We need a spider-robot carton packing line for small packers of dry goods such as screws and fittings, who still fill cartons by hand. The customer's weigher drops each portion in at one end. The line bags it, packs the bags into cartons that it opens itself, tapes them and stacks them on pallets behind a fence. We build to order, one customer at a time, about 60 lines a year. It's a middle-priced machine: cost matters, but a line that stands still costs the customer more.

Bags weigh up to 3 kg and are 200 mm long, from film 400 mm wide on 76 mm cores. The robot should manage 30 a minute. Closed cartons are 300 x 280 x 180 mm and weigh up to 12 kg. They go on two pallets, 1080 x 955 x 150 mm, stacked to 2 m above the floor. The hall is dry, with 380 V three-phase and air at 6 bar, and running power should stay within 5 kW. The whole line has to fit a bay of 14 x 5.6 m and weigh under 2.4 t so that one truck can take it. The robot's cell must pass a 2.5 m high gate standing up. Nobody may be able to reach the robots or the sealing tools while they move, and any stop button must stop everything.

We're a welding and sheet-metal shop with a small machine room. Sixty lines won't pay for moulds or dies, and two fitters put each line together, so build it in units that can be finished on a bench.

# The design

Thirty bags a minute gives bagger and robot 2 s for each. Three bags of 3 kg, or four lighter ones, fill a 12 kg carton, so a carton leaves every 6 to 8 s. The spider robot is therefore the quick machine and the palletizer the strong one.

**Fitting the line into the bay**

Bags and cartons have to meet under the robot. I run the bag belt and the carton lane side by side through a cell 1370 mm square, with centres 500 mm apart. The simplest carton supply would stand in line with the lane. But the erector's guard reaches 550 mm from its middle, and the bag belt's near edge is only 335 mm from the lane's middle, so they would collide unless the bagger moved several metres away. Instead the erector stands round a 90 degree roller curve of 880 mm radius. That uses the bay's depth and gives 12.6 x 5.0 m overall.

The lane's rollers are 50 mm thick at a pitch of 75 mm, so a 300 mm carton rests on about four. Each straight section has one gear motor, and short elastic belts pass the drive from roller to roller.

**The spider robot**

The gate limits the cell's height. I put the roof at 2200 mm and the shoulders at 1850 mm, with the robot hung on three M16 bolts from a 16 mm plate under two roof beams.

The upper arms are 350 mm long and the rods 900 mm. With an arm level, the elbow is 550 mm from the centre and the platform joint 60 mm, so a rod leans asin(490/900) = 33 degrees. Crossing 0.53 m in 0.5 s needs 4 x 0.53 / 0.5² = 8.5 m/s². I estimate 7 kg moving with a bag, so the force is 60 N. The worst arm carries 2/3 x 60 / tan 33° = 62 N at its elbow, or 22 N m, plus 8 N m for its share of the weight. A 750 W servo motor gives 2.39 N m, so driving the arm directly is out. Through a 25:1 planetary reducer it gives about 55 N m continuously, against the 30 needed.

The arms are milled 6061 with pockets, and the rods are 16 mm carbon tubes. Their ends are acetal cups on 20 mm steel balls, held on by springs of 86 N. In a crash they come off, and a fitter snaps them back. A telescopic shaft with two universal joints turns the gripper. The vacuum goes through a swivel and the hollow spindle, so no hose winds up. Four 50 mm cups at 0.4 bar of vacuum hold 4 x 1963 x 0.04 = 314 N, against about 60 N for a bag lifted at 10 m/s². Wrinkled film will take some of that margin, so the hold must be tested on bags of screws.

**Making and cutting the bag**

The film sets the tube: 400 mm less a 23 mm lap is 377 mm, which is the girth of a 120 mm tube and gives a flat bag 188 mm wide. Two rubber wheels draw it down at 345 mm/s, so 200 mm takes 0.58 s. The jaws travel 75 mm at 300 mm/s, 0.25 s each way. That leaves about 0.9 s of the 2 s for sealing and cutting.

One 50 mm cylinder at 6 bar pulls the front jaw with 1180 N. On two lands of 7 x 188 mm that is 0.45 N/mm². Two like cylinders hold the back jaw at the end of its stroke with twice the force, so the seal always closes in the same place. Steel carriers 20 mm thick back the aluminium jaws.

The bag falls through a shaft 208 mm wide. A light grid crosses it 226 mm under the jaws, so a hand at 2 m/s needs 0.11 s to reach them. A bag longer than about 240 mm would hang into the grid. Each falling bag breaks the beams too, so before release the grid needs muting that passes bags but no hand.

**Opening and closing the carton**

A blank must leave the magazine sideways and also come down to the lane. Two slides could do that. One slide of 670 mm stroke, sloping at 18.3 degrees, drops 670 x sin 18.3° = 210 mm on the way and saves an axis. A rail above the cylinder takes the carriage's overhang. A rotary actuator then swings the blank square, and a pusher folds its rear bottom flap with two tongues and drives it over a ski and fixed rods, which fold the others, onto a bought tape head. The sealer folds the top flaps with one moving kicker, a ski and two rods. Its head rises on three guide rods by a handwheel and a screw of 4 mm pitch.

**Reaching every place on the pallets**

The farthest carton centre is 1344 mm from the palletizer's axis, or 1338 mm in the arm's own plane. The wrist is 325 mm above the gripper's face. The arm's links are 840 and 812 mm, 1652 mm stretched. With the shoulder fixed at 1420 mm, setting a carton on a 2 m stack from 100 mm above needs 1.67 m, which is too far. Fixed at 2020 mm, the shoulder would be 1.91 m from the bottom layer. So the arm stands on a bought lifting column with 600 mm of stroke, and then needs 1.54 m at the bottom and 1.40 m at the top.

Stretched level, a carton and gripper of 14.3 kg load the shoulder with 232 N m. The arm's own joints and tubes add about 370 by my mass estimate. The large joint gives 8 N m x 121 x 0.75 = 726 N m. The elbow needs about 195 of its 281 N m. Three sizes of joint, two of each, make all six axes. Each holds a frameless motor, a strain wave reducer, a brake and a driver board. Power and bus run through a tube in the joint's middle, so no cable hangs outside the arm. A bought arm is the obvious alternative, and I haven't costed the difference.

**What our shop makes**

Frames are mostly welded square tube, beds and most covers are laser-cut, bent sheet, and the doors are routed polycarbonate. Like pieces are shared: one leg serves lane, curve and sealer. The joint housings need bores from both ends and a side branch. At 120 of each size a year I have them sand cast in A356 and machined. Their caps are printed in nylon, which needs no mould. Hubs and shafts are turned. Motors, reducers, tape heads, cylinders, drum motors and controllers are bought.

The servo leads stay fixed under the cell's roof, and the cables to the lane, sealer and palletizer lie in a tray under the lane. The bagger's stop button, door switch and light grid lead to its own safety relay, the palletizer's stop buttons and the light curtain at the fence's open end to the arm controller, and the rest to the cell's relay, which cuts the drives and dumps the air. A cable links it with each of the other two.

The cell is welded and coated first. The robot's base with its drives is built on the bench and hoisted in, then the platform and rods are hung. The other machines follow, each joint of the palletizer is finished on the bench, and the fence comes last. The roof hatch, bay cover and screwed hatches give access for service.

**Check against the brief**

- 3 kg bags, 30 a minute: torque is met, 30 of 55 N m. The rate of robot and bagger is to be tested, and so is a carton every 6 s through erector, sealer and palletizer.
- Film and 200 mm bags: met in size, with a shoulder for 400 mm film and cones for 76 mm cores. Whether the fresh seal holds 3 kg is to be tested.
- 12 kg cartons: shoulder torque is met standing still, about 600 of 726 N m on estimated masses. Full speed and the lifting column under this tilt are to be tested.
- Two pallets to 2 m: met for reach, 1.54 of 1.65 m at worst. Clearance round the cabinet is to be tested.
- Bay: met as drawn, 12.6 x 5.0 of 14 x 5.6 m; the missing guards must keep within that.
- Gate: met, 2.22 of 2.5 m with the roof gland.
- Mass: 1.95 t by estimate, without the guards still missing, to be weighed.
- 5 kW: to be tested. The nameplates add up to about 8 kW, but the drives seldom pull together. The draw over a full cycle has to be summed first, and the moves staggered if it passes 5 kW.
- 380 V and 6 bar: met, the drives and cylinders are bought for them.
- Common stop: wired, but not shown. The links must carry a stop both ways, also from bagger and palletizer. Stopping times are to be measured.
- Guarding: missed. The bagger's jaws are closed in while the weigher covers the hopper, but the yoke that draws them together can be reached from the film side. The cell is open below its doors, whose lower edge is 965 mm up, and at both ends, where belt and lane pass, so a hand can reach the gripper over the pick belt. The fence has gaps of about 370 mm on both sides of the lane, is open under it, lets an arm in over it as far as the gripper and, at 1725 mm, is lower than a full stack. The carton sealer's kicker and tape head have no guard, and the erector is open on its magazine side and round its tape head. Before release all five places must be closed to hands but still let film, belts, cartons, tape and blanks through, and the fence and its light curtain must be too high to reach the robot over them. The weigher must be fixed so that the hopper can't be uncovered without tools.
- No moulds or dies, bench-built units: met, though the sand castings need patterns and core boxes.
- Middle price: not costed. Parts and hours must be priced before release, and our arm against a bought one.
- Little standstill: not shown. The life of ball cups, seals and gears has to be worked out.

The jaws are at 160 °C and cool only slowly after a stop. Before release, hands must be kept off them and the seam shoe, both at the open door and up the bag shaft. That takes a door lock that holds until they are cool, and a long tunnel below the shaft.

Some weak spots stay open. The robot's cups go no lower than 602 mm above the floor, so the first bags drop some 80 mm into the carton. The erector's side belts can be set for cartons from 230 to 308 mm wide, but its magazine gates are welded for one blank, so another carton needs new gates. Three palletizer joints at full rating draw 105 A before losses, and the 48 V supply gives 60 A continuously and 120 A for only 3 s, so the controller has to cap the total draw at 120 A, and at 60 A after 3 s. Whether the arm keeps pace then must be worked out. The model still lacks all the guarding that I require above before release, including that for the hot jaws and seam shoe.

design.py (build123d, millimetres) builds the pieces and their assembly, and ends with product, the parts list, where each made piece names the folder of its shop programs. Its other words: bodies: what moves as one, the first standing still; joins: how the copies of a body hold; joints: a tree, each at 0 in the pose drawn; stops: copies that meet at the end of a range; loops: pins that close a linkage; couples: gears, screws, belts and cables; springs: their two ends; cables: drawn only; order: each copy with the way it comes from, and how far; show: about six seconds of the product at work; stands: false if it is held, hung or bolted down; mounted: what a wall, door or bench holds; yearly: how many are made in a year; spec: the ratings, loads, sizes and flows of such a product; drives: what moves each axis; tools: tool points with their payload. Part 1 of 8:

FILE: design.py
"""Spider manipulator carton packing line: bagger, pick belts, delta cell, erector, roller lane, sealer and fenced palletizer."""
import math
from collections import defaultdict, namedtuple
from contextlib import contextmanager
from functools import cache
from itertools import product as combine

from build123d import *


def polar(radius, angle):
    return radius * math.cos(math.radians(angle)), radius * math.sin(math.radians(angle))


def ring(across, count, z=0, start=0):
    return [(*polar(across / 2, start + 360 * k / count), z) for k in range(count)]


def grid(*rows):
    return list(combine(*(row if isinstance(row, (list, tuple)) else [row] for row in rows)))


def both(size, about=0):
    return [about - size, about + size]


def spaced(count, pitch, about=0):
    return [about + pitch * (k - (count - 1) / 2) for k in range(count)]


# ---- Standard parts
PITCH = {3: 0.5, 4: 0.7, 5: 0.8, 6: 1, 8: 1.25, 10: 1.5, 12: 1.75, 16: 2, 20: 2.5}
CLEAR = {3: 3.4, 4: 4.5, 5: 5.5, 6: 6.6, 8: 9, 10: 11, 12: 13.5, 16: 17.5}
CAP_HEAD = {3: 5.5, 4: 7, 5: 8.5, 6: 10, 8: 13, 10: 16, 12: 18, 16: 24}  # ISO 4762
BUTTON_HEAD = {3: (5.7, 1.65), 4: (7.6, 2.2), 5: (9.5, 2.75), 6: (10.5, 3.3), 8: (14, 4.4)}  # ISO 7380
SHEET_PILOT = 3.3  # for 4.2 tapping screws
RIVET_NUT, NUT_THREAD = {5: 7, 6: 9}, {5: 6, 6: 8}  # rivet nuts give thin walls a full thread
NUT_SINK, LONG_SINK = 4, 8  # the plain shank that bulges behind a wall up to 3, and up to 5.5
BUSH_HOLE, PORT_L, PORT_SLITS = 50, 220, both(10)  # lined ways for cables
LEAD_IN = 0.5

STEEL, SHEET, STAINLESS, ALU = "mild steel S235", "steel DC01", "stainless steel 304", "aluminium 6061-T6"
WHITE, YELLOW, DARK, BLACK = "#e6e7e9 paint", "#e3c11c paint", "#26221c paint", "#17171a paint"
BRIGHT, ZINC, ANODISED, GREY, GREEN = "stainless steel", "zinc steel", "aluminium", "#9a9da1 paint", "#35513e rubber"

# ---- Cell: measured from its middle on the floor
CELL, CELL_H, HOOD_L, SKIN = 1370, 2200, 1840, 1.5
HALF = CELL / 2
POST, POST_WALL, RAIL, RAIL_WALL = 100, 5, 80, 4  # walls
POST_AT, SPAN = HALF - POST / 2, CELL - 2 * POST
POST_Z, FRAME_TOP, FOOT_PLATE_T = 100, CELL_H - SKIN, 12
LOW_RAIL_Z, WAIST_Z, WINDOW_TOP = 190, 1175, 1710  # rails: middles
BEAM_AT = 300  # roof beams
ROBOT_PLATE = (540, 680, 16)
BAY_END, BAY_Z, HOOD_R, HOOD_RETURN, BAY_FLOOR_T = HOOD_L - HALF, 1117, 50, 110, 3
HATCH, HATCH_SCREWS = (570, 640), grid(both(250), both(BEAM_AT), CELL_H)
SUPPLY_GLAND = (780, -555)
DOOR_Z, DOOR_H, DOOR_T, DOOR_W, DOOR_SWING, WASHER_T = 1335, 740, 6, 577, 120, 1.6
HINGE_X, HINGE_OUT, HINGE_Z, HINGE_SCREW_X, HINGE_SCREW_Z = SPAN / 2 - 1.5, 7, both(290), 25, both(15)
HANDLE_X, HANDLE_Z, HANDLE_OUT, STRIKE_T = 545, both(50), 35, 10
SWITCH, SWITCH_SCREWS = (70, 22, 50), both(25)  # one for each leaf
SWITCH_X, SWITCH_IN = both(HINGE_X - HANDLE_X), DOOR_T + STRIKE_T + SWITCH[1] / 2  # along the rail, and behind the door's face
SIDE_SCREW_Y, SIDE_SCREW_Z = SPAN / 2 + 25, (1280, 1640, 2040)
PANEL = (700, 1060, 1154, 1675)  # the operator's panel: x and z
PANEL_T, BUTTON_HOLE, BUTTON_DEPTH = 3, 22.4, 40
PANEL_SCREWS = grid((PANEL[0] + 12, PANEL[1] - 12), -HALF - SKIN - PANEL_T, (PANEL[2] + 12, PANEL[3] - 12))
BUTTONS, STOP_BUTTON = [(795, 1245), (890, 1245), (982, 1328)], (982, 1245)
VENT, FAN, FAN_SCREWS = (995, 2080), 120, both(52.5)
COVER_T, COVER_Z = 2, (BAY_Z + BAY_FLOOR_T + FRAME_TOP) / 2
COVER_SCREW_Y, COVER_SCREW_Z = HALF - 88, both(375, COVER_Z)
MOUNT_T, MOUNT_Z = 3, (BAY_Z + BAY_FLOOR_T + 1, 2110)  # the electrics' mounting plate, which is the bay's back wall
CABLE_PORT, EARTH_AT = (0, 2040), (-430, 1290)  # y and z
CAMERA_AT, CAMERA_SCREWS = (900, -285), both(60)
# The electrics: y and z of the middle, width, height, depth, sockets
Unit = namedtuple("Unit", "y z width height depth plugs", defaults=[2])
SERVO_DRIVES = [Unit(y, 1820, 55, 170, 170, 6) for y in spaced(4, 80)]
FILTER, CONTACTOR = Unit(-520, 1680, 60, 190, 70), Unit(-520, 1450, 55, 85, 95, 3)
CONTROLLER, SUPPLY_24V, SAFETY_RELAY = Unit(320, 1820, 130, 160, 110, 9), Unit(320, 1500, 63, 125, 115, 3), Unit(-330, 1450, 45, 100, 115, 5)
STARTER = Unit(500, 1640, 110, 480, 150, 13)
ELECTRICS = [*SERVO_DRIVES, FILTER, CONTACTOR, CONTROLLER, SUPPLY_24V, SAFETY_RELAY, STARTER]
ISOLATOR, ISOLATOR_AT = Unit(0, 0, 85, 120, 70), (1000, HALF + SKIN, 1700)  # on the back of the hood
AIR_UNIT, AIR_UNIT_AT = Unit(0, 0, 120, 210, 70, 5), (820, HALF + SKIN, 1400)  # beside it
EAR, EAR_T, LOOM_OUT, STOP_EARS = 16, 3, 230, both(50)
BOARD, BOARD_AT, BOARD_HOLES, BOARD_LIFT = (120, 70, 1.6), (60, 1480), (both(55), both(30)), 10
BOARD_OUTPUTS, BOARD_SUPPLY, BOARD_SIGNALS = grid(spaced(5, 18), -26), (-36, 26), (12, 26)
TRUNK_SLOT, TRUNK_PITCH = (HALF + 120, 568), 10  # where the cables to the line leave the bay

# ---- Delta robot: measured from the middle of its shoulders; in a chain, x is radial and y along the shoulder's axis
SHOULDER_Z, SHOULDER_R, UPPER_ARM, FOREARM, PLATFORM_R, PAIR = 1850, 200, 350, 900, 60, 100
CHAINS, ARM_UP, ARM_DOWN = (90, 210, 330), 45, 95
PLATFORM_AT = Vector(40, 0, -755)
BASE_Z, BASE_T, BASE_FLATS = 120, 20, 520
HANGER_PCD, HANGER_D = 440, 50
HANGER_L = FRAME_TOP - RAIL - ROBOT_PLATE[2] - SHOULDER_Z - BASE_Z - BASE_T
BRACKET_Y, BRACKET_T, BRACKET_SCREWS, BRACKET_DOWELS = 21, 20, (-62, -28, 6, 40), (-45, 23)
BUFFER_AT, BUFFER_D, BUFFER_L, BUFFER_GRIP = [polar(85, 76), polar(85, -126)], 25, 30, 20
# Flange planetary reducer, size 110, output to ISO 9409-1-63
GEAR_RATIO, GEAR_PILOT, GEAR_PCD, GEAR_FLANGE_T, GEAR_NOSE, GEAR_L, OUTPUT_D, OUTPUT_PCD = 25, 110, 135, 8, 29, 110, 80, 63
# Servo motors to the usual 80 and 60 frames
Servo = namedtuple("Servo", "frame pilot pcd shaft shaft_l length screw")
BIG_SERVO, SMALL_SERVO, SERVO_FLANGE = Servo(80, 70, 90, 19, 35, 165, 5), Servo(60, 50, 70, 14, 30, 108, 4), 8
TURN_RATIO, TURN_PILOT, TURN_PCD, TURN_GEAR_L = 10, 40, 52, 85
ARM_T, ARM_HUB, ARM_ROOT, ARM_TIP, ARM_WEB, ARM_WALL, ARM_RECESS, ARM_COUNTERBORE = 30, 46, 30, 17, 4, 5, 3, 13
BALL, BALL_FLAT, NECK, COLLAR, STUD_OUT, STUD_IN, CROSSBAR_D = 20, 9, 9, 14, 18, 12, 22
CROSSBAR_L = PAIR - 2 * STUD_OUT
CUP_D, CUP_L, CUP_RIM, SOCKET_R, SOCKET_BACK = 24, 13, -1.1, 15, 15
SHANK, SHANK_FROM, SHANK_TO, TUBE_D, TUBE_WALL, TUBE_LAP = 21, 60, 88, 16, 1.5, 22
SPRING_AT, SPRING_D, SPRING_WIRE, SPRING_L, SPRING_FREE, ANCHOR_L = 50, 17, 2.5, 76, 66, 10.5  # 86 N as fitted
PLATFORM_T, SPINDLE_D, SPINDLE_BEARING, BEARING_W, RETAINER_PCD, RETAINER_T = 24, 17, 35, 10, 48, 3  # 6003 bearings
BEARING_SEAT, BEARING_GAP, BOSS_D = SPINDLE_BEARING - 0.012, 14, 60  # 24 between the bearings' middles: 1.3 kN each at 50 m/s2 with 3 kg
BOSS_Z, SEAT_L = -PLATFORM_T / 2 - BEARING_GAP, 2 * BEARING_W + BEARING_GAP
FLANGE_D, FLANGE_Z, FLANGE_PCD, FLANGE_PILOT, FLANGE_RECESS, FLANGE_PIN = 40, BOSS_Z - 36, 31.5, 20, 4, (5, 7)  # ISO 9409-1-31.5-4-M5
SWIVEL_D, SWIVEL_BORE, SWIVEL_T, SWIVEL_GRIP, SWIVEL_PORT, AIR_WAY = 60, 20, 24, 8, 42, 8.5  # feeds the vacuum into the turning spindle
SWIVEL_Z = BOSS_Z - SWIVEL_T / 2
YOKE_D, YOKE_L, YOKE_BORE, YOKE_PIN_Z, YOKE_FLOOR = 28, 37, 14, 28, 20  # DIN 808 size 14
UPPER_CROSS_Z, LOWER_CROSS_Z = 85, 60
HEAD_D, HEAD_T, SLIDE_D, SLIDE_AT, SLIDE_L, SLIDE_LAP, GUIDE_T, BUSH_D = 56, 25, 14, 17, 565, 20, 20, 16
# The shaft's stroke covers the working space, 650 to 1050 below the shoulders, to which the controller limits the platform; buffers end it
SHAFT_BUFFER_T = 5
SLIDE_FROM = YOKE_L + HEAD_T - SLIDE_LAP
SLIDE_TO = SLIDE_FROM + SLIDE_L
GRIPPER, CUP_AT, CUP_DROP = (170, 110, 6), grid(both(65), both(38)), 130
GUARD_T, GUARD_H, GUARD_PILLARS, PILLAR_L, PILLAR_THREAD = 2, 182, [(228, 42), (235, 115)], 210, 22
GUARD_Z = BASE_Z - PILLAR_L - GUARD_T
HOSE_WAY, MANIFOLD_L, MANIFOLD_PORTS = (130, -35), 46, (-24, -36)
EJECTOR = Unit(95, -175, 40, 70, 60, 3)  # on the base

# ---- Belt conveyors: x from the head drum's axis to the tail's, z toward the carrying run
Belt = namedtuple("Belt", "length width stands")
PICK_BELT, FEED_BELT = Belt(2055, 330, (250, 1520)), Belt(1335, 330, (200, 1150))
INCLINE_BELT, SEALER_BELT, ERECTOR_BELT = Belt(1440, 200, (700, 1250)), Belt(1700, 90, ()), Belt(1020, 90, ())
DRUM_D, BELT_T, BED_T, BED_GAP, BED_END, BED_DEPTH, GUARD_BACK = 60, 2, 2, 5, 40, 78, 44
DRUM_SCREWS, BED_SCREW_Z, TAKE_UP, TUG_T, LEAD_HOLE = both(11), (-66, -48), (-8, 22), 3, 9
# A side belt's gear motor hangs under it; the shaft and the bracket pass between the sealer's rollers
SIDE_SHAFT, SIDE_BUSH, SIDE_MOTOR_AT, SIDE_GEAR_L, SIDE_MOTOR_SCREWS, SIDE_BRACKET_X, SIDE_BRACKET_T = 12, 14, 128, 56, both(33), 53, 4
SIDE_PIN_AT, SLIDER_L = SIDE_MOTOR_AT + SIDE_GEAR_L + 7, 805
BELT_Y, BELT_TOP, PICK_BELT_X, FEED_BELT_X = 400, 780, -200, 1945
BELT_Z = BELT_TOP - BELT_T - DRUM_D / 2
LEG, LEG_WALL, LEG_Z, TIE, TIE_WALL, TIE_Z, BELT_LEG_TOP = 50, 3, 50, 40, 2, 160, 710
RAIL_TOP = LOW_RAIL_Z + POST / 2

# ---- Roller lane: each section from its middle on the floor
LANE_Y, LANE_W, ROLLER_TOP, ROLLER_D, ROLLER_PITCH, AXLE_D = 900, 500, 480, 50, 75, 12
ROLLER_Z = ROLLER_TOP - ROLLER_D / 2
Section = namedtuple("Section", "x length rollers driven stands guides eye flare")  # flare: length and width of the guides' lead-in
INFEED = Section(-3850, 1420, 19, 9, (-620, 620), both(520), -570, (150, 25))
OUTFEED = Section(-798, 896, 12, 5, (-354, 450), both(300), -400, (110, 25))
LANE = Section(782, 2256, 30, 14, (-1130, -732, 538, 912), both(900), -190, (200, 68))
CHANNEL_T, CHANNEL_Z, CHANNEL_LIP = 3, (365, 485), 34
LANE_LEG_TOP, LEG_SCREW_Z, LEG_SCREWS = 422, 400, both(12)
LANE_BRACE_Z = LOW_RAIL_Z - POST / 2 - TIE  # under the cell's low rails
GUIDE_Y, GUIDE_Z, GUIDE_BAR, GUIDE_POST_Y, GUIDE_POST_D, GUIDE_ROD_L = 144, 560, (40, 5), 270, 20, 165
CHAIN_GUARD, CHAIN_GUARD_SCREWS, LANE_MOTOR_SCREWS = (300, 210, 420), both(100), both(36)
SPROCKET_D, SPROCKET_TEETH, CHAIN_PITCH, CHAIN_LINKS, CHAIN_Y, CHAIN_W = 38, 12, 9.525, 48, -234, 8  # chain 06B
LANE_MOTOR_Z, CHAIN_TAKE_UP = ROLLER_Z - CHAIN_PITCH * (CHAIN_LINKS - SPROCKET_TEETH) / 2, (-10, 3)  # the motor sits in upright slots
CHAIN_CASE, CHAIN_SHIELD_Z, SHIELD_SCREWS = (55, 26), (330, 428), (8.5, (345, 380))  # the case's outside width and depth
AXLE_HOLE, AXLE_FLATS, EYE_SCREWS, STOP_SCREW_X = AXLE_D + 0.5, 10, both(22), 14 - INFEED.length / 2
Head = namedtuple("Head", "d grooves groove belt")  # a roller's pulley head
LANE_HEAD, CURVE_HEAD = Head(43, (226, 237), 9, 8), Head(31, (-235, -223), 6.5, 5)  # they stretch their belts 2 to 3 %
CURVE_AT, CURVE_R, CURVE_LEAD, CURVE_T, CURVE_ROLLERS, CURVE_STANDS, CURVE_SCREW_Z = (1940, 1780), 880, 25, 4, 18, (5, 45, 85), (382, 408)
CONE_D, CURVE_GUIDES, CURVE_GUIDE_Z, CURVE_BOX_AT, CURVE_DRIVEN = (38, 64), both(197), 580, 20, 4
CONE_TILT = math.degrees(math.atan((CONE_D[1] - CONE_D[0]) / 2 / (LANE_W - 10)))
CONE_Z = ROLLER_TOP - sum(CONE_D) / 4
CARTON, CARTON_X = (300, 280, 320), (40, 730, 1670)

# ---- Carton sealer: from the middle of its bed on the floor
SEALER_X, SEALER_L, SEALER_W, SEALER_T, APRON_Z = -2195, 1870, 614, 3, 267
SEALER_ROLLERS, SEALER_ROLLER_D, SEALER_LEGS, SEALER_BELT_Z = spaced(35, 53), 38, both(900), 562
SEALER_LEG_SCREWS = [*grid(LEG_SCREWS, LEG_SCREW_Z), (0, 135)]
WIDTH_RODS, WIDTH_ROD_Z, WIDTH_ROD_D, WIDTH_TRAVEL = both((SEALER_ROLLERS[28] + SEALER_ROLLERS[29]) / 2), 415, 20, 130  # for cartons from 200 wide
SLIDE_BLOCK, SLIDE_BLOCK_L = 40, 60
WIDTH_STOP_Y = SEALER_W / 2 - SLIDE_BLOCK_L - WIDTH_TRAVEL - 2.5
COLUMN, COLUMN_X, COLUMN_Z = 100, -125, (200, 1130)
COLUMN_FACE, RODS_Y, RODS_X, ROD_D = SEALER_W / 2 + SEALER_T, 278, both(28), 16
SHELF_T, SHELF_Z, SHELF_SCREWS = 5, (703, 1125), (35, 58)  # the faces of the brackets that hold the rods
CROSSHEAD, CROSSHEAD_Z, HEAD_LEAD, NUT_FLANGE = (110, 600, 20), 830, 4, 12
# Each guide has two LM16UU, 103 apart, so that the one-sided lead screw loads them with 300 N
HEAD_SEAT, HEAD_BUSH_L, SLEEVE_D, SLEEVE_SEAT, SLEEVE_Z = 28, 37, 38, 34, (-74, 66)  # z: from the crosshead's underside
HEAD_GUIDES, HEAD_SCREW_AT = [(RODS_X[0], -RODS_Y), (RODS_X[0], RODS_Y), (RODS_X[1], -RODS_Y)], (RODS_X[1], RODS_Y)
# A beam under the bed ties the columns' feet together, and takes the head's 104 N m
PORTAL_PLATE, PORTAL_Z, PORTAL_SCREWS = (96, 66, 10), 233, grid(both(35), both(20))
# The ski holds the short flaps down; the rods lay the long ones on it, and the shoe takes them on to the tape head
CHEEK_Y, CHEEK_T, SKI_Z, SKI_T, SKI_W, SKI_X, SKI_POST_X = 44, 4, 702, 4, 140, (-90, 425), (337, 377)
SHOE_T, SHOE_X, SHOE_NOSE, ARM_TOP, ARM_SLOPE = 3, (-615, -235), (-180, 740), (-175, 1010), (655, 165)
TAPE_HEAD_X, TAPE_HEAD_SCREWS, TAPE_AT, TAPE_D = -420, grid(both(110), 70), (15, 345), 160
# Swung down, the kicker's toe lies 63 ahead of the ski's knee, so that the rear flap is 77 under the ski when it lets go
KICKER_AT, KICKER_L, KICKER_SWING, KICKER_PADDLE, SKI_NOSE_W = (465, 1122), 430, 72, (344, 399, -105), 100
Rod = namedtuple("Rod", "d first radius angle second")  # bent once, between two legs
FOLD_ROD, FOLD_ROD_AT, FOLD_ROD_SPLAY, SEALER_STOP_Z = Rod(10, 92, 20, 100, 490), (-165, 30), 16, 1000
ROTARY, ROTARY_SCREWS, ROTARY_TABLE, TABLE_SCREWS = 64, both(25), 12, both(12)  # pneumatic rotary actuator

# ---- Carton erector: x from the middle of its lane, y as in the line
ERECTOR_X, ERECTOR_POSTS, ERECTOR_ROWS, ERECTOR_H, ERECTOR_RAIL_Z = 2820, both(325), (3020, 4090), 1150, 450
OUTRIGGER_X, OUTRIGGER_Y, OUTRIGGER_Z, ERECTOR_BELT_Y, ERECTOR_BELT_Z = 260, (1850, ERECTOR_ROWS[0] + LEG / 2), ERECTOR_RAIL_Z + LEG, 1915, 542
# Each side belt is set on two slotted feet, for cartons from 230 to 308 wide; its sponge face gives 3 to the carton
SPONGE_BELT_T, BELT_SQUEEZE, BELT_SET_IN, BELT_FOOT = 10, 3, 25, (80, 60, 55, 5)
ERECTOR_DRUM_X = CARTON[1] / 2 - BELT_SQUEEZE + SPONGE_BELT_T + DRUM_D / 2
BELT_FEET, BELT_BACK_X = both(400, ERECTOR_BELT_Y + ERECTOR_BELT.length / 2), ERECTOR_DRUM_X + GUARD_BACK
BELT_SET_OUT = OUTRIGGER_X - LEG / 2 - BELT_BACK_X
ERECTOR_GUARD = [(300, 2995), (350, 2995), (550, 3105), (550, 4015), (350, 4115), (300, 4115)]
GUARD_RIM, GUARD_HATCH = 25, (3115, 4005, 170, 490)  # the hatch: y and z
GUARD_HATCH_X = ERECTOR_GUARD[2][0] + SKIN / 2
GUARD_HATCH_SCREWS = grid(GUARD_HATCH_X + SKIN, (GUARD_HATCH[0] + 15, GUARD_HATCH[1] - 15), (GUARD_HATCH[2] + 60, GUARD_HATCH[3] - 60))
GUARD_BOTTOM, PERFORATION, APRON_Y, ERECTOR_STOP_Z = 150, (32, 52, 45), 2750, 1060  # hole, pitch along, pitch up
TOP_PLATE_Z, TOP_PLATE_X, TOP_PLATE_Y, TOP_BARS, BAR, BAR_WALL = 870, 210, (1795, 3035), (1810, 2282, 2744), 30, 2
LOW_FRAME_Z, ERECTOR_TIES = 250, (1875, 2400)  # the cross rails lie under the hanging flaps
ERECTOR_DECK, ERECTOR_DECK_T, BOTTOM_HEAD_Y, TAPE_HEAD_EAR = (130, 1850, 2440), 5, 2160, 11
# A blank, 580 x 460, stands plumb on the beams. It is opened about its middle crease, with its body 3 above the deck
FLAP, CREASE_Y, BLANK_X, GATE_X = CARTON[1] / 2, 3365, CARTON[1] / 2, -488
BODY_Z = (ROLLER_TOP + 3, ROLLER_TOP + 3 + CARTON[2] - FLAP)
MAGAZINE_TILT, MAGAZINE_L, MAGAZINE_ROWS, GATE_AT, GUIDE_ROD_W = 25, 975, (3085, CREASE_Y, 3625), 330, (100, 200)
GUIDE_ROD_Y, GATE_T, GATE_Z, GATE_LIP = (MAGAZINE_ROWS[0] - 36, MAGAZINE_ROWS[2] + 36), 3, (610, 850), 18  # the lips hold 10 of each edge
FOLLOWER_H, FOLLOWER_T, FOLLOWER_FOOT, SADDLE_TOP = 852, 2, (-366, -215), 37  # the foot: along the slope
FOLLOWER_SCREWS = grid(-335, both(15), SADDLE_TOP)
# Both slides are guided rodless cylinders
STROKE, SLIDE_EARS, SLIDE_TABLE, SLIDE_SCREWS = 670, grid(both(343), both(42), 5), 55, grid(both(45), both(18))
PICK_SLOPE, PICK_SLIDE_Z = 18.3, 707  # it lowers a blank by 210 from the gate to the lane; at the gate it presses the cups' bellows in by 8
# A profile rail of size 20 above the pick slide takes the carriage's 38 N m of roll and 66 N m of yaw
RAIL_Y, RAIL_BAR, RAIL_BAR_X, RAIL_X, RAIL_H, BLOCK_X = 110, (80, 25), (-405, 415), (-365, 415), 17.5, 25
BLOCK_SCREWS = grid(both(25, BLOCK_X), both(16, RAIL_Y))
RAIL_BAR_SCREWS = [((x - y * polar(1, PICK_SLOPE)[1]) / polar(1, PICK_SLOPE)[0], y) for x, y in grid(ERECTOR_POSTS, both(32, RAIL_Y))]
# The pick carriage, as it stands at the lane
PICK_TABLE = (Pos(Z=PICK_SLIDE_Z) * Rot(Y=PICK_SLOPE) * Pos(X=STROKE / 2)).position
PICK_BASE_Y, PICK_BASE_T, PICK_Z, PICK_T, PICK_BEAM_Y = ERECTOR_ROWS[1] - LEG / 2 - SLIDE_TABLE, 10, 835, 5, 3300
FIXED_CUPS, WING_CUPS = grid((CREASE_Y - 70, CREASE_Y - 230), sum(BODY_Z) / 2), grid((70, 200), 620)
# The bottom flaps: the pusher's tongues fold the rear one, the ski the front one, the ploughs the long ones
PUSHER_FACE, PUSHER_T, TONGUE_X, TONGUE = 3810, 4, both(49), ((0, 477), (-95, 477), (-155, 435))
BOTTOM_SKI, PLOUGH, PLOUGH_Z, PLOUGH_RISE = (2560, 2985, (3055, 430)), Rod(12, 36, 30, 76, 520), 385, 9
VALVES, VALVES_AT = Unit(0, 0, 90, 180, 60, 11), (170, ERECTOR_ROWS[1] + LEG / 2, 400)
ERECTOR_SWITCH = Unit(0, 345, 100, 80, 40, 1)
APRON_X = OUTRIGGER_X + LEG / 2 + BED_T
LEFT_SWITCH_AT = (-APRON_X, 2900, 260)  # each belt motor has a protection switch of its own

# ---- Bagger: from the middle of its frame on the floor
BAGGER_AT, BAGGER_POSTS, BAGGER_H, SILL_Z, SKIRT_Z, ROOF_H = (4990, 465), (320, 285), 1100, 420, 140, 65
NOSE, WALL_X, WALL_T, DECK_T, TUBE_X, FILL_D, FILL_Z = (-520, 160), -135, 8, 4, -310, 120, (730, BAGGER_H + ROOF_H + 3)
HOPPER, HOPPER_FOOT, HOPPER_H = (85, 170), 66, 255  # half sizes of rim and floor
LID, LID_T, LID_OPENING = (-430, -112, 145), 3, (-390, -136, 122)  # x and half width; tube and hopper lift out with it
LID_SCREWS, ROOF_BEVEL = grid((LID[0] + 12, -181), both(LID[2] - 12), BAGGER_H + ROOF_H), polar(40, 35)
COLLAR_Z, COLLAR_T, SHOULDER_APEX, SHOULDER_T, SHOULDER_LAP, SHOULDER_WING = 938, 5, 1155, 1.5, 11, 100  # lap in degrees
SHOULDER_RIM, SHOULDER_SCREWS = 1.5, grid(95, both(40), 0)  # unrolled, the rim is a hyperbola of this slope
WALL_NOTCH = (225, 985)  # half width and floor: the web's edges fall through it to the shoulder, 27 clear
# The jaws close along x, so that the bag, 188 wide, falls flat across the belt. Two cylinders hold the back jaw at the end of
# their stroke; a third draws the front jaw against it with 1180 N, which is 0.45 N/mm2 on the two lands
JAW_Z, JAW_STROKE, JAW_OVERTRAVEL, JAW_SHAFTS, JAW_SHAFT_D, JAW_CYLINDERS = 660, 75, 2, both(130), 20, spaced(3, 68)
JAW_H, JAW_L, JAW_T, JAW_LAND, JAW_RELIEF, KNIFE_SLOT, PAD_T = 50, 220, 28, 7, 2, (9, 12), 5
JAW_SCREWS, JAW_COUNTERBORE, JAW_EARTH, HEATER_AT, HEATER_L = grid(-17, spaced(3, 70)), (9.5, 13), (JAW_H / 2, 100, -23), (14, -14), 200
CARRIER_L, CARRIER_T, CARRIER_Z, ROD_COUNTERBORE, SHAFT_STUD = 304, 20, -JAW_T - PAD_T, (17, 10.5), 34
CYLINDER_W, CYLINDER_L, CYLINDER_SCREWS = 66, 120, grid(both(23.25), both(23.25))  # ISO 21287, bore 50
JAW_BUSH, JAW_BUSH_SCREWS = (32, 80, 54, 8), ring(43, 4, 0, 45)  # LMF20LUU: body and flange
FRONT_JAW_X, BACK_JAW_X = TUBE_X - JAW_STROKE + JAW_OVERTRAVEL, TUBE_X + JAW_STROKE
JAW_ROD_OUT = WALL_X + WALL_T - BACK_JAW_X + CARRIER_Z - CARRIER_T
JAW_YOKE_X = WALL_X + WALL_T + CYLINDER_L + JAW_ROD_OUT
JAW_SHAFT_L = JAW_YOKE_X - FRONT_JAW_X - CARRIER_Z
KNIFE, KNIFE_SCREWS, KNIFE_STROKE, KNIFE_CASE_T, KNIFE_CASE_SCREWS = both(104), both(50), 7, 20, both(65)
KNIFE_HOLES, KNIFE_BACK = grid(0, KNIFE_SCREWS, -KNIFE_SLOT[1]), CARRIER_Z - CARRIER_T - KNIFE_CASE_T
# The lap seam's shoe touches the film only while that is drawn, and stands off it at every stop
SHOE_LIFT, SEAM_SHOE, SEAM_SHOE_Z, SEAM_FLANGE = 6, (20, 112, 6), -88, (56, 174)  # the shoe's width, length and land; z from the collar
SEAM_X = -FILL_D / 2 - SHOE_LIFT - SEAM_SHOE[2]
# Bags fall through a shaft. A light grid of 14 lies across it, 226 under the jaws, which is enough for a stop in 0.11 s
NOSE_Z, DROP_X, DROP_Y, GRID_AT, GRID_BAR, GRID_SCREWS = 560, NOSE[0] + SKIN / 2, INCLINE_BELT.width / 2 + 4, (-330, 409), (360, 36, 28), grid(both(150), 18)
PULL_REACH = WALL_X + WALL_T - TUBE_X
WALL_PORT = (205, 900)  # for cables
GEAR_COVER = (-120, 120, 205, 800)
PULL_D, PULL_W, PULL_SQUEEZE = 60, 30, 0.3  # the wheels that draw the film down the tube
BAGGER_BOX, FILM_MOTOR = Unit(140, -20, 170, 300, 205, 25), Unit((FILL_D + PULL_D) / 2 - PULL_SQUEEZE, 905, 110, 110, 175)
FILM_AT, FILM_D, FILM_W, DANCERS, FILM_ARM_T = (605, 385), 290, 400, ((405, 710), (440, 860), (400, 990), (440, 1110)), 10
FILM_CORE, FILM_SHAFT, JOURNAL, SADDLE_T, SADDLE_SCREWS, DANCER_TRAVEL = 76, 40, 25, 12, grid(both(28), -12), 110  # 3 inch cores
# A gear motor pays the film out, while an eye finds the dancer off its rest; the dancer stores 220 and pulls with 7.6 N
UNWIND_MODULE, UNWIND_TEETH, UNWIND_ANGLE, UNWIND_FACE, UNWIND_HUB, UNWIND_PIN = 2, (25, 75), 90, 20, 16, 29  # the gear lifts straight off the pinion
UNWIND_AT = tuple(Vector(FILM_AT) - polar(UNWIND_MODULE * sum(UNWIND_TEETH) / 2, UNWIND_ANGLE))[:2]
UNWIND_Y = FILM_ARM_T / 2 + 3 - BAGGER_POSTS[1]
DANCER_SCREW_Z = (720, 1000)
BAGGER_DOOR_Z, BAGGER_HINGES, START_AT, BAGGER_STOP_Z, MARK_EYE_Z = (SILL_Z + LEG / 2 + 5, BAGGER_H - LEG - 5), both(200), (-245, 372), 1000, 1045
NOSE_WINDOW, NOSE_PANE_T = (60, 800, 1030), 4  # half width and z
INCLINE_AT, INCLINE_TILT, INCLINE_FOOT = (3395, BAGGER_AT[1], 748), 25, 60

# ---- Fence
FENCE_AT, FENCE_PITCH, FENCE_DEPTH, FENCE_H, FENCE_FOOT = (-6757, -836), 1055, 3478, 1725, (150, 70, 10)
PANEL_GAP, PANEL_BAR, PANEL_SCREW_Z, MESH, WIRE = 28, 30, (457, 860, 1505), 42, 3
CURTAIN, CURTAIN_Z = (28, 30), (280, 1680)  # the light curtain across the open end
FENCE_STOP_Z = PANEL_SCREW_Z[1] + STOP_EARS[1]
Panel = namedtuple("Panel", "kind width low rails screws")
FULL_PANEL = Panel("Panel", FENCE_PITCH - LEG - 2 * PANEL_GAP, 190, 3, PANEL_SCREW_Z[::2])
BRIDGE_PANEL = Panel("Bridge", FENCE_DEPTH - 2 * FENCE_PITCH - LEG - 2 * PANEL_GAP, 765, 2, PANEL_SCREW_Z[1:])

# ---- Palletizer: x as in the line, y from the lane's middle
SKID, SKID_Z, SKID_X, SKID_Y, CROSS_X, CROSS_L, SKID_DECK = (150, 100, 4), 150, -6190, 245, -4645, 3230, 4
DECK_Z = SKID_Z + SKID[1] + SKID_DECK
CABINET_X, CABINET_W, CABINET_TOP, CABINET_CHAMFER, CABINET_T = (-6110, -4955), 400, 1205, 240, 2
CABINET_DOOR, CABINET_FAN, CABINET_LOCK = (-5490, -4985, 290, 1170), (-5640, 1110), (-5060, 770)
CABINET_VENT, CABINET_START = (-5820, 1100), (-5060, 950)
DOOR_SCREWS = grid((CABINET_DOOR[0] + 12, CABINET_DOOR[1] - 12), -CABINET_W / 2 - CABINET_T, (CABINET_DOOR[2] + 40, CABINET_DOOR[3] - 40))
CABINET_SCREWS = grid((CABINET_X[0] - 18, CABINET_X[1] + 18), both(150), DECK_Z + CABINET_T)
CABINET_BUTTONS = [(-5760, -60), (-5760, 140), (-5850, -150)]
LIFT_X, LIFT_STROKE, LIFT_TOP, LIFT_PLATE, LIFT_SCREWS, LIFT_FEET = -5160, 600, 1215, (-5425, -5030, 230, 20), both(55), both(125)
ARM_CONTROLLER = Unit(-5760, 0, 420, 260, 420, 12)
DECK_PORTS = [(-5470, y) for y in (110, -40, -110)]  # for the supply, the line and the guards
MAIN_SWITCH_Z, MAST, CONDUIT_CLIP = 620, (30, 2, 640), (-5410, 900)
SERVICE_HATCH = (-6040, -5480, 270, 850)  # in the back, for the controller
HATCH_FIXINGS = grid((SERVICE_HATCH[0] + 12, SERVICE_HATCH[1] - 12), CABINET_W / 2 + CABINET_T, (SERVICE_HATCH[2] + 40, SERVICE_HATCH[3] - 40))
PALLET, PALLETS = (1080, 955, 150), [(-5390, -808), (-5370, 930)]

# ---- Palletizer arm. A joint module has its axis on z, its output toward -z, and its branch along x
# The reducers are the usual hollow sizes 45, 32 and 20, whose limits give the peaks; their output bearings bear 1127, 580 and 187 N m of tilt. Torque is the motor's
Module = namedtuple("Module", "name d front back cap branch mouth hub lap flange gear output gear_l stator stator_l shaft bearing width brake screw bolt pins count torque peak speed grams")
LARGE = Module("Large", 190, 95, 92, 24, 170, 115, 150, 18, 180, 148, 120, 56, 140, 33, 25, 37, 7, 96, 6, 8, 6, 12, 8, 1050, 120, (4000, 2450, 550, 2150, 630, 700))
MEDIUM = Module("Medium", 150, 90, 85, 70, 134, 125, 116, 18, 134, 112, 90, 50, 108, 28, 25, 37, 7, 96, 5, 6, 5, 12, 3.1, 450, 150, (1700, 1100, 300, 1100, 350, 700))
SMALL = Module("Small", 104, 58, 52, 20, 92, 72, 78, 14, 94, 76, 58, 32, 70, 17, 17, 26, 5, 58, 4, 4, 4, 8, 0.7, 108, 180, (480, 300, 80, 320, 95, 200))
WAVE_RATIO, WAVE_EFFICIENCY, HOUSING_WALL, SEAM = 121, 0.75, 6, 1
SHAFT_WALL, SHAFT_FLAT, PILOT_H, PLATE_T, CABLE_TUBES = 3, 1, 1.5, 2, {"Large": 16, "Medium": 16, "Small": 10}  # the tubes have walls of 1
SEAM_DOWELS, HUB_DOWEL = {"Large": (6, 20), "Medium": (6, 20), "Small": (5, 12)}, (5, 12)  # two clock each seam, one each hub
HUB_BOLTS = {"Large": (20, 8), "Medium": (25, 12), "Small": (16, 8)}  # length, and the hub's thickness under the head
PULL_THREADS, PULL_DEPTH = {6: 4, 5: 3}, 6  # dowels in blind holes are drawn out by these
# A motor's three phase wires: diameter, mm2, and the rated and peak current that the driver is set to; each has a hole of its own
PHASE_WIRES, PHASE_HOLE, PHASE_PITCH, PHASE_AT = {"Large": (4.5, 6, 35, 55), "Medium": (3.5, 2.5, 18, 30), "Small": (2, 0.75, 6, 12)}, 5.5, 9, -100
RING_T, RING_GRIP = 4, 2  # the motor's encoder ring, and what is left under its screws' heads
ARM_X, J2_Z, ARM_LINKS, TOOL_L, TOOL_BORE = -5312, 1420, (840, 812), 192, 24
ARM_RANGES = [both(360), both(125), [-250, 70], both(360), both(180), both(360)]
UPPER_TUBE, FORE_TUBE, FLARE, FITTING_LAP = (120, 4), (90, 3), (50, 32, 32, 22), 35
PEDESTAL_FLANGE, PEDESTAL_PCD, FOAM_GRIPPER = (215, 16), 195, (130, 340, 75)
TOOL_D, TOOL_PCD, TOOL_PILOT, TOOL_RECESS, TOOL_PIN, TOOL_GRIP = 63, 50, 31.5, 6, (6, 8), 15  # ISO 9409-1-50-4-M6

# ---- Cables and hoses: diameter and finish. The ties that hold them to stands and rods are left out
MAINS, POWER, SIGNAL, BUS, CORD = (12, "grey rubber"), (8, "#c8651b rubber"), (6, "#3f7a46 rubber"), (5, "black rubber"), (8, "#b5b7ba rubber")
DRUM_CORD, AIR, AIR_BRANCH = (6, "#b5b7ba rubber"), (8, "#cfd6dc rubber"), (6, "#cfd6dc rubber")
EARTH, CONDUIT = (5, "#9bbf3b rubber"), (20, "black plastic")
# Through the arm run two supply wires and the bus cable, side by side
ARM_WIRES, ARM_LAY = ((5, "#a8322a rubber"), (5, "black rubber"), (4, "#3f7a46 rubber")), ((-1.5, -2.6), (-1.5, 2.6), (2.8, 0))
WRIST_WIRES, WRIST_LAY = ((2.7, "#a8322a rubber"), (2.7, "black rubber"), (3.2, "#3f7a46 rubber")), ((-1.1, -1.4), (-1.1, 1.4), (1.7, 0))
FLOOR_Z, TRUNK_Y, TRUNK_Z, TRUNK_RUNS, OVER_TRAY = 7, 810, 345, 19, 357
TRAY, TRAY_T, TRAY_TIE_Z, TRAY_SCREW = (200, 15), 1.5, 315, (10, 55)  # under the lane
TRAY_STANDS = [*(section.x + x for section in (INFEED, OUTFEED) for x in section.stands), HALF + POST_AT]

OVER_BELT, ON_BELT, OVER_CARTON, IN_CARTON = (-120, -285, -755), (-60, -285, -836), (45, 215, -755), (45, 215, -960)


# ---- Features, used inside BuildPart
RIGHT, LEFT, BACK, FRONT, UP, DOWN = (Vector(v) for v in ((1, 0, 0), (-1, 0, 0), (0, 1, 0), (0, -1, 0), (0, 0, 1), (0, 0, -1)))
PLAN, ELEVATION, END = Plane.XY, Plane.XZ, Plane.YZ  # sketches in (x, y), (x, z) and (y, z)
CUT = Mode.SUBTRACT


def facing(point, way, across=None):
    """The place at a point whose z axis looks that way."""
    return Plane(point, x_dir=across, z_dir=way).location


def outline(corners, plane=PLAN):
    """A sketch through corners (u, v) or (u, v, radius)."""
    with BuildSketch(plane) as sketch:
        Polygon(*[c[:2] for c in corners], align=None)
        for u, v, radius in (c for c in corners if len(c) == 3 and c[2]):
            fillet(sketch.vertices().sort_by_distance((u, v, 0))[0], radius)
    return sketch.sketch


def oblong(u0, u1, v0, v1, radius=0):
    return [(u0, v0, radius), (u1, v0, radius), (u1, v1, radius), (u0, v1, radius)]


def folded(path, t, radius=None):
    """The corners of a bent sheet's section, from its middle line; a third number is that bend's inside radius."""
    sides = [[], []]
    for k, corner in enumerate(path):
        here = Vector(corner[:2])
        runs = [(Vector(b[:2]) - Vector(a[:2])).normalized() for a, b in zip(path, path[1:])][max(k - 1, 0):k + 1]
        normal = UP.cross(runs[0] + runs[-1]).normalized()
        shift = normal * (t / 2 / normal.dot(UP.cross(runs[0])))
        turn, inside = runs[0].cross(runs[-1]).Z, corner[2] if len(corner) == 3 else radius or t
        for side, sign in zip(sides, (1, -1)):
            side.append((*tuple(here + shift * sign)[:2], inside + t * (turn * sign < 0) if turn else 0))
    return sides[0] + sides[1][::-1]


def slab(corners, low, high, plane=PLAN, mode=Mode.ADD):
    """Extrudes a sketch between two values of the third axis."""
    way = Vector(*map(abs, plane.z_dir))
    extrude(outline(corners, Plane(way * low, plane.x_dir, plane.z_dir)), high - low, dir=way, mode=mode)


def block(x0, x1, y0, y1, z0, z1, radius=0, mode=Mode.ADD):
    slab(oblong(x0, x1, y0, y1, radius), z0, z1, mode=mode)


def turned(profile, mode=Mode.ADD):
    """Revolves corners (radius, z) about the z axis."""
    revolve(outline(profile, ELEVATION), Axis.Z, mode=mode)


def stepped(*steps, bore=0, mode=Mode.ADD):
    """A round body from (diameter, from z, to z) steps that follow each other."""
    turned([(bore / 2, steps[0][1]), *((d / 2, z) for d, *ends in steps for z in ends), (bore / 2, steps[-1][2])], mode)


def pegs(d, points, way, length, mode=Mode.ADD):
    with Locations(*[facing(p, way) for p in points]):
        Cylinder(d / 2, length, align=(Align.CENTER, Align.CENTER, Align.MIN), mode=mode)


def holes(d, points, way, depth):
    """Holes into the face that looks that way."""
    pegs(d, points, -Vector(way), depth, CUT)


def tapped(d, points, way, depth):
    """Blind threads, drilled three pitches deeper."""
    holes(d, points, way, depth)
    holes(round(d - PITCH[d], 1), points, way, depth + 3 * PITCH[d])


def slots(width, length, points, way, along, depth):
    with BuildSketch(*[Plane(p, along, way) for p in points]) as sketch:
        SlotOverall(length, width)
    extrude(sketch.sketch, depth, dir=-Vector(way), mode=CUT)


def lead_in(d, point, way):
    """Chamfers the mouth of a bore."""
    with Locations(facing(point, -Vector(way))):
        Cone(d / 2 + LEAD_IN, d / 2, LEAD_IN, align=(Align.CENTER, Align.CENTER, Align.MIN), mode=CUT)


def box_tube(width, height, wall, length):
    """Hollow section along z, from z = 0."""
    block(-width / 2, width / 2, -height / 2, height / 2, 0, length, 2 * wall)
    block(wall - width / 2, width / 2 - wall, wall - height / 2, height / 2 - wall, 0, length, wall, CUT)


def cut_tube(width, wall, length):
    with BuildPart() as tube:
        box_tube(width, width, wall, length)
    return tube.part


def cut_bar(d, length, bore=0):
    with BuildPart() as bar:
        stepped((d, 0, length), bore=bore)
    return bar.part


def lip(a, b, leg, t, z=0, way=UP):
    """Bends a flange of that outside height off the edge a to b of a sheet on z; the sheet lies to the edge's left."""
    a, b = Vector(*a, z + t / 2), Vector(*b, z + t / 2)
    out = (b - a).normalized().cross(UP)
    section = outline(folded([(-t, 0), (1.5 * t, 0), (1.5 * t, (leg - t / 2) * way.Z)], t), Plane(a, out, out.cross(UP)))
    extrude(section, (b - a).length, dir=(b - a).normalized())


# ---- The parts list
PIECES = {}


def made(name, material, finish, **more):
    PIECES[name] = {"folder": name.lower().replace(" ", "_"), "material": material, "finish": finish, **more}
    return cache


def bought(name, sold_as, finish=None, grams=None, **more):
    PIECES[name] = {"bought": sold_as, **({"finish": finish} if finish else {}), **({"grams": grams} if grams else {}), **more}
    return cache


def threads(d, points, way, depth, male=False, pitch=None):
    return [{"male": male, "d": d, "pitch": pitch or PITCH[d], "from": list(p), "to": list(Vector(p) - Vector(way) * depth)} for p in points]


# ---- Fasteners and fittings. Screws on the robots, the drives and the conveyors are set with thread locker
@cache
def make_cap_screw(d, length):
    with BuildPart() as screw:
        turned([(0, -length), (0.39 * d, -length), (d / 2, 0.11 * d - length), (d / 2, 0), (CAP_HEAD[d] / 2, 0), (CAP_HEAD[d] / 2, d), (0, d)])
        slab([polar(0.46 * d, 60 * k) for k in range(6)], 0.45 * d, d, mode=CUT)
    return screw.part


@cache
def make_button_screw(d, length):
    across, high = BUTTON_HEAD[d]
    with BuildPart() as screw:
        turned([(0, -length), (0.39 * d, -length), (d / 2, 0.11 * d - length), (d / 2, 0), (across / 2, 0), (across / 2, 0.3 * high), (0.22 * across, high), (0, high)])
        slab([polar(0.35 * d, 60 * k) for k in range(6)], 0.4 * high, high, mode=CUT)
    return screw.part


@cache
def make_tapping_screw(d, length):
    with BuildPart() as screw:
        turned([(0, -length), (0.4, -length), (d / 2, 0.8 * d - length), (d / 2, 0), (4, 0), (4, 1.8), (2.6, 3.5), (0, 3.5)])
    return screw.part


@cache
def make_dowel(d, length):
    with BuildPart() as pin:
        Cylinder(d / 2, length, align=(Align.CENTER, Align.CENTER, Align.MIN))
        chamfer(pin.edges().filter_by(GeomType.CIRCLE), 0.1 * d)
    return pin.part


def pull_dowel(d, length):
    with BuildPart() as pin:
        add(make_dowel(d, length))
        holes(PULL_THREADS[d], [(0, 0, length)], UP, PULL_DEPTH)
    return pin.part


@bought("Pull dowel 6x20", "dowel pin DIN 7979 6x20 with pulling thread M4", "steel", 4)
def make_pull_dowel_6x20():
    return pull_dowel(6, 20)


@bought("Pull dowel 5x12", "dowel pin DIN 7979 5x12 with pulling thread M3", "steel", 1.5)
def make_pull_dowel_5x12():
    return pull_dowel(5, 12)


def rivet_nut(d, sink):
    """Without the bulge that it is set with"""
    with BuildPart() as nut:
        stepped((RIVET_NUT[d], -sink - NUT_THREAD[d], 0), bore=d)
        holes(d + 0.6, [(0, 0, 0)], UP, sink)
    return nut.part


@bought("Rivet nut M5", "knurled rivet nut M5 with flush head, grip 0.5 to 3", ZINC, 1.5, threads=threads(5, [(0, 0, -NUT_SINK)], UP, NUT_THREAD[5]))
def make_rivet_nut_m5():
    return rivet_nut(5, NUT_SINK)


@bought("Rivet nut M6", "knurled rivet nut M6 with flush head, grip 0.5 to 3", ZINC, 3, threads=threads(6, [(0, 0, -NUT_SINK)], UP, NUT_THREAD[6]))
def make_rivet_nut_m6():
    return rivet_nut(6, NUT_SINK)


@bought("Long rivet nut M5", "knurled rivet nut M5 with flush head, grip 3 to 5.5", ZINC, 2, threads=threads(5, [(0, 0, -LONG_SINK)], UP, NUT_THREAD[5]))
def make_long_rivet_nut_m5():
    return rivet_nut(5, LONG_SINK)


@bought("Long rivet nut M6", "knurled rivet nut M6 with flush head, grip 3 to 5.5", ZINC, 4, threads=threads(6, [(0, 0, -LONG_SINK)], UP, NUT_THREAD[6]))
def make_long_rivet_nut_m6():
    return rivet_nut(6, LONG_SINK)


@bought("Cable bush", "ribbed rubber cable bush for a hole of 50", "black rubber", 8, material="rubber EPDM")
def make_cable_bush():
    with BuildPart() as bush:
        stepped((BUSH_HOLE, -10, 0), (BUSH_HOLE + 6, 0, 2), bore=BUSH_HOLE - 6)
    return bush.part


@bought("Port bush", "cable entry IP54 with foam lips, for a slot of 50 x 220", "black rubber", 60, material="rubber EPDM")
def make_port_bush():
    """The lips, which close round each cable, are drawn as open slits"""
    with BuildPart() as bush:
        for grow, reach in ((0, -10), (6, 2)):
            with BuildSketch():
                SlotOverall(PORT_L + grow, BUSH_HOLE + grow)
            extrude(amount=reach)
        slots(8.5, PORT_L - 24, grid(0, PORT_SLITS, 2), UP, RIGHT, 12)
    return bush.part


@bought("Earth stud", "weld stud M6x20 with two nuts, serrated washer and ring lug", "copper", 10, material=STEEL)
def make_earth_stud():
    with BuildPart() as stud:
        stepped((11, 0, 6), (13, 6, 8), (11, 8, 13), (6, 13, 20))
    return stud.part

# ---- Cell frame and hood
@made("Left post", STEEL, WHITE)
def make_left_post():
    with BuildPart() as post:
        box_tube(POST, POST, POST_WALL, FRAME_TOP - POST_Z)
        hinges = [DOOR_Z + z + dz - POST_Z for z in HINGE_Z for dz in HINGE_SCREW_Z]
        holes(RIVET_NUT[6], grid(POST_AT - HINGE_X - HINGE_SCREW_X, -POST / 2, hinges), FRONT, POST_WALL)
        holes(RIVET_NUT[6], grid(-POST / 2, POST_AT - SIDE_SCREW_Y, [z - POST_Z for z in SIDE_SCREW_Z]), LEFT, POST_WALL)
    return post.part


@made("Right post", STEEL, WHITE)
def make_right_post():
    with BuildPart() as post:
        add(make_left_post())
        mirror(about=Plane.YZ, mode=Mode.REPLACE)
    return post.part


@made("Foot plate", STEEL, WHITE)
def make_foot_plate():
    with BuildPart() as plate:
        block(*both(POST / 2), *both(POST / 2), 0, FOOT_PLATE_T, 2 * POST_WALL)
        holes(20, [(0, 0, FOOT_PLATE_T)], UP, FOOT_PLATE_T)
    return plate.part


@bought("Machine foot", "levelling foot M20x120, base 100, with anchor holes", BRIGHT, 650, threads=threads(20, [(0, 0, 150)], UP, 110, male=True))
def make_machine_foot():
    with BuildPart() as foot:
        turned([(0, 0), (50, 0), (50, 8), (18, 24), (14, 40), (10, 40), (10, 150), (0, 150)])
        holes(CLEAR[10], grid(0, both(38), 20), UP, 20)
    return foot.part


@bought("Foot nut", "ISO4032 M20")
def make_foot_nut():
    with BuildPart() as nut:
        slab([polar(17.3, 60 * k) for k in range(6)], 0, 18)
        holes(20, [(0, 0, 18)], UP, 18)
    return nut.part


@made("Main rail", STEEL, WHITE)
def make_main_rail():
    with BuildPart() as rail:
        box_tube(POST, POST, POST_WALL, SPAN)
    return rail.part


@made("Side rail", STEEL, WHITE)
def make_side_rail():
    """Lies at the waist on all four sides, and under the roof: one face is drilled for the door switches, the next for the hatch."""
    with BuildPart() as rail:
        box_tube(RAIL, RAIL, RAIL_WALL, SPAN)
        holes(RIVET_NUT[5], grid(SWITCH_IN - POST / 2, RAIL / 2, [SPAN / 2 + x + dx for x, dx in grid(SWITCH_X, SWITCH_SCREWS)]), BACK, RAIL_WALL)
        holes(RIVET_NUT[5], grid(RAIL / 2, 0, sorted({SPAN / 2 + x for x, _, _ in HATCH_SCREWS})), RIGHT, RAIL_WALL)
    return rail.part


@made("Robot plate", STEEL, WHITE)
def make_robot_plate():
    length, width, t = ROBOT_PLATE
    with BuildPart() as plate:
        block(*both(length / 2), *both(width / 2 - 20), 0, t, 20)
        holes(280, [(0, 0, t)], UP, t)
        holes(16, ring(HANGER_PCD, 3, t, 30), UP, t)
    return plate.part


def hood_side():
    """The front of the hood, with the round corner of the control bay."""
    y, x = -HALF - SKIN / 2, BAY_END - SKIN / 2
    slab(folded([(-HALF, y), (x, y, HOOD_R), (x, HOOD_RETURN - HALF)], SKIN), BAY_Z, FRAME_TOP)
    block(-HALF, HALF - 20, -CELL, 0, BAY_Z, WINDOW_TOP, mode=CUT)
    slots(6, 90, grid(VENT[0], -HALF - SKIN, spaced(8, 12, VENT[1])), FRONT, RIGHT, SKIN)
    holes(RIVET_NUT[5], grid(BAY_END, -COVER_SCREW_Y, COVER_SCREW_Z), RIGHT, SKIN)


@made("Hood front", SHEET, WHITE)
def make_hood_front():
    with BuildPart() as hood:
        hood_side()
        slab(oblong(PANEL[0] + 25, PANEL[1] - 25, PANEL[2] + 25, PANEL[3] - 25, 10), -CELL, 0, ELEVATION, CUT)
        holes(SHEET_PILOT, PANEL_SCREWS, FRONT, PANEL_T + SKIN)
        holes(CLEAR[4], [(VENT[0] + d, -HALF - SKIN, VENT[1] + d) for d in FAN_SCREWS], FRONT, SKIN)
    return hood.part


@made("Hood back", SHEET, WHITE)
def make_hood_back():
    with BuildPart() as hood:
        hood_side()
        mirror(about=Plane.XZ, mode=Mode.REPLACE)
        for unit, at in ((ISOLATOR, ISOLATOR_AT), (AIR_UNIT, AIR_UNIT_AT)):
            holes(BUSH_HOLE, [at], BACK, SKIN)
            holes(SHEET_PILOT, [UP * z + at for _, z, _ in ears(unit)], BACK, SKIN)
    return hood.part


@made("Hood end", SHEET, WHITE)
def make_hood_end():
    with BuildPart() as band:
        block(-HALF - SKIN, -HALF, *both(HALF), WINDOW_TOP, FRAME_TOP)
    return band.part


@made("Roof", SHEET, GREY)
def make_roof():
    edge, corner = HALF + SKIN, HOOD_R + SKIN
    with BuildPart() as roof:
        slab([(-edge, -edge), (BAY_END, -edge, corner), (BAY_END, edge, corner), (-edge, edge)], FRAME_TOP, CELL_H)
        block(*both(HATCH[0] / 2 + 2), *both(HATCH[1] / 2 + 2), FRAME_TOP, CELL_H, 7, CUT)
        holes(BUTTON_HOLE, [(*SUPPLY_GLAND, CELL_H)], UP, SKIN)
    return roof.part


@made("Roof hatch", SHEET, GREY)
def make_roof_hatch():
    with BuildPart() as hatch:
        block(*both(HATCH[0] / 2), *both(HATCH[1] / 2), FRAME_TOP, CELL_H, 5)
        holes(CLEAR[5], HATCH_SCREWS, UP, SKIN)
    return hatch.part


@made("Bay floor", STEEL, WHITE)
def make_bay_floor():
    top = BAY_Z + BAY_FLOOR_T
    with BuildPart() as floor:
        slab([(HALF, -HALF), (BAY_END - SKIN, -HALF, HOOD_R), (BAY_END - SKIN, HALF, HOOD_R), (HALF, HALF)], BAY_Z, top)
        holes(92, [(*CAMERA_AT, top)], UP, BAY_FLOOR_T)
        holes(RIVET_NUT[5], [(CAMERA_AT[0] + x, CAMERA_AT[1], top) for x in CAMERA_SCREWS], UP, BAY_FLOOR_T)
        slots(BUSH_HOLE, PORT_L, [(*TRUNK_SLOT, top)], UP, BACK, BAY_FLOOR_T)
    return floor.part


@made("Bay cover", SHEET, "#c9cdd2 paint")
def make_bay_cover():
    """One of two like halves, measured from the middle of their seam."""
    (low, high), x = both(FRAME_TOP - COVER_T - COVER_Z), BAY_END + COVER_T / 2
    with BuildPart() as cover:
        slab(folded([(x - 25, low), (x, low), (x, high), (x - 25, high)], COVER_T), 0, HALF - HOOD_RETURN - 1, ELEVATION)
        block(BAY_END, BAY_END + COVER_T, 0, COVER_SCREW_Y + 22, low + 12, high - 12)
        holes(CLEAR[5], grid(BAY_END + COVER_T, COVER_SCREW_Y, [z - COVER_Z for z in COVER_SCREW_Z]), RIGHT, COVER_T)
    return cover.part


@made("Operator panel", STEEL, WHITE)
def make_operator_panel():
    face = -HALF - SKIN - PANEL_T
    with BuildPart() as panel:
        slab(oblong(*PANEL, 8), face, face + PANEL_T, ELEVATION)
        holes(CLEAR[4], PANEL_SCREWS, FRONT, PANEL_T)
        holes(BUTTON_HOLE, [(x, face, z) for x, z in (*BUTTONS, STOP_BUTTON)], FRONT, PANEL_T)
    return panel.part


# ---- Guard doors: measured from the hinge line, x toward the free edge, y inward
def door_pane(height, hinges):
    inner = HINGE_OUT + DOOR_T
    with BuildPart() as door:
        slab(oblong(4, 4 + DOOR_W, *both(height / 2), 8), HINGE_OUT, inner, ELEVATION)
        holes(CLEAR[6], grid(HINGE_SCREW_X, inner, hinge_rows(hinges)) + grid(HANDLE_X, inner, HANDLE_Z), BACK, DOOR_T)
    return door.part


def hinge_rows(hinges):
    return [z + dz for z in hinges for dz in HINGE_SCREW_Z]


@made("Door", "PC", "clear")
def make_door():
    return door_pane(DOOR_H, HINGE_Z)


@made("Side pane", "PC", "clear")
def make_side_pane():
    with BuildPart() as pane:
        slab(oblong(*both(SIDE_SCREW_Y + 20), WAIST_Z + RAIL / 2, WINDOW_TOP - 2, 8), -HALF - DOOR_T, -HALF, END)
        holes(CLEAR[6], grid(-HALF, both(SIDE_SCREW_Y), SIDE_SCREW_Z[:2]), RIGHT, DOOR_T)
    return pane.part


@bought("Wide washer", "wide washer ISO 7093 for M6", ZINC, 3, material=STEEL)
def make_wide_washer():
    return cut_bar(18, WASHER_T, 6.4)


HINGE = "zinc hinge 50x70 with a 120 degree stop"


@bought("Hinge leaf", HINGE, ZINC, 60)
def make_hinge_leaf():
    with BuildPart() as leaf:
        block(-35, 0, 2, HINGE_OUT, -25, 25)
        pegs(2 * HINGE_OUT, [(0, 0, -25)], UP, 50)
        block(-17, 8, -8, 8, -8.1, 8.1, mode=CUT)
        pegs(6, [(0, 0, -25)], UP, 50)
        holes(CLEAR[6], grid(-HINGE_SCREW_X, 2, HINGE_SCREW_Z), FRONT, 5)
    return leaf.part


@bought("Hinge wing", HINGE, ZINC, 50, threads=threads(6, grid(HINGE_SCREW_X, HINGE_OUT, HINGE_SCREW_Z), BACK, 7))
def make_hinge_wing():
    with BuildPart() as wing:
        block(HINGE_OUT + 1, 35, 0, HINGE_OUT, -25, 25)
        block(0, 10, 0, HINGE_OUT - 2, -8, 8)
        pegs(2 * HINGE_OUT, [(0, 0, -8)], UP, 16)
        with Locations(Rot(Z=DOOR_SWING) * Pos(-8.5, HINGE_OUT - 3, 0)):
            Box(13, 6, 16)  # the stop, which bears on the post
        holes(6.1, [(0, 0, 8)], UP, 16)
        holes(6, grid(HINGE_SCREW_X, HINGE_OUT, HINGE_SCREW_Z), BACK, 7)
    return wing.part


@bought("Door handle", "bridge handle 100, polyamide", "#b9bcc0 plastic", 45)
def make_door_handle():
    out = HINGE_OUT - HANDLE_OUT
    with BuildPart() as handle:
        slab([(HINGE_OUT, -62), (HINGE_OUT, -40), (out + 9, -36, 8), (out + 9, 36, 8), (HINGE_OUT, 40), (HINGE_OUT, 62), (out, 58, 12), (out, -58, 12)], *both(9, HANDLE_X), END)
        holes(CLEAR[6], grid(HANDLE_X, HINGE_OUT, HANDLE_Z), BACK, HANDLE_OUT)
        holes(11, grid(HANDLE_X, out, HANDLE_Z), FRONT, HANDLE_OUT - 10)
    return handle.part


@bought("Door strike", "coded magnet actuator for a door safety switch", "#d8d8d8 plastic", 60, threads=threads(6, grid(HANDLE_X, HINGE_OUT + DOOR_T, HANDLE_Z), FRONT, STRIKE_T))
def make_door_strike():
    face = HINGE_OUT + DOOR_T
    with BuildPart() as strike:
        slab(oblong(*both(10, HANDLE_X), -110, 110, 4), face, face + STRIKE_T, ELEVATION)
        holes(6, grid(HANDLE_X, face, HANDLE_Z), FRONT, STRIKE_T)
    return strike.part


@bought("Door switch", "coded two-channel door safety switch 24 V with holding magnet, for wiring in series", "#8d9094 plastic", 130)
def make_door_switch():
    length, width, height = SWITCH
    with BuildPart() as switch:
        block(*both(length / 2), *both(width / 2), 0, height, 2)
        holes(CLEAR[5], grid(SWITCH_SCREWS, 0, height), UP, height)
        holes(CAP_HEAD[5] + 2, grid(SWITCH_SCREWS, 0, height), UP, height - 4)
    return switch.part
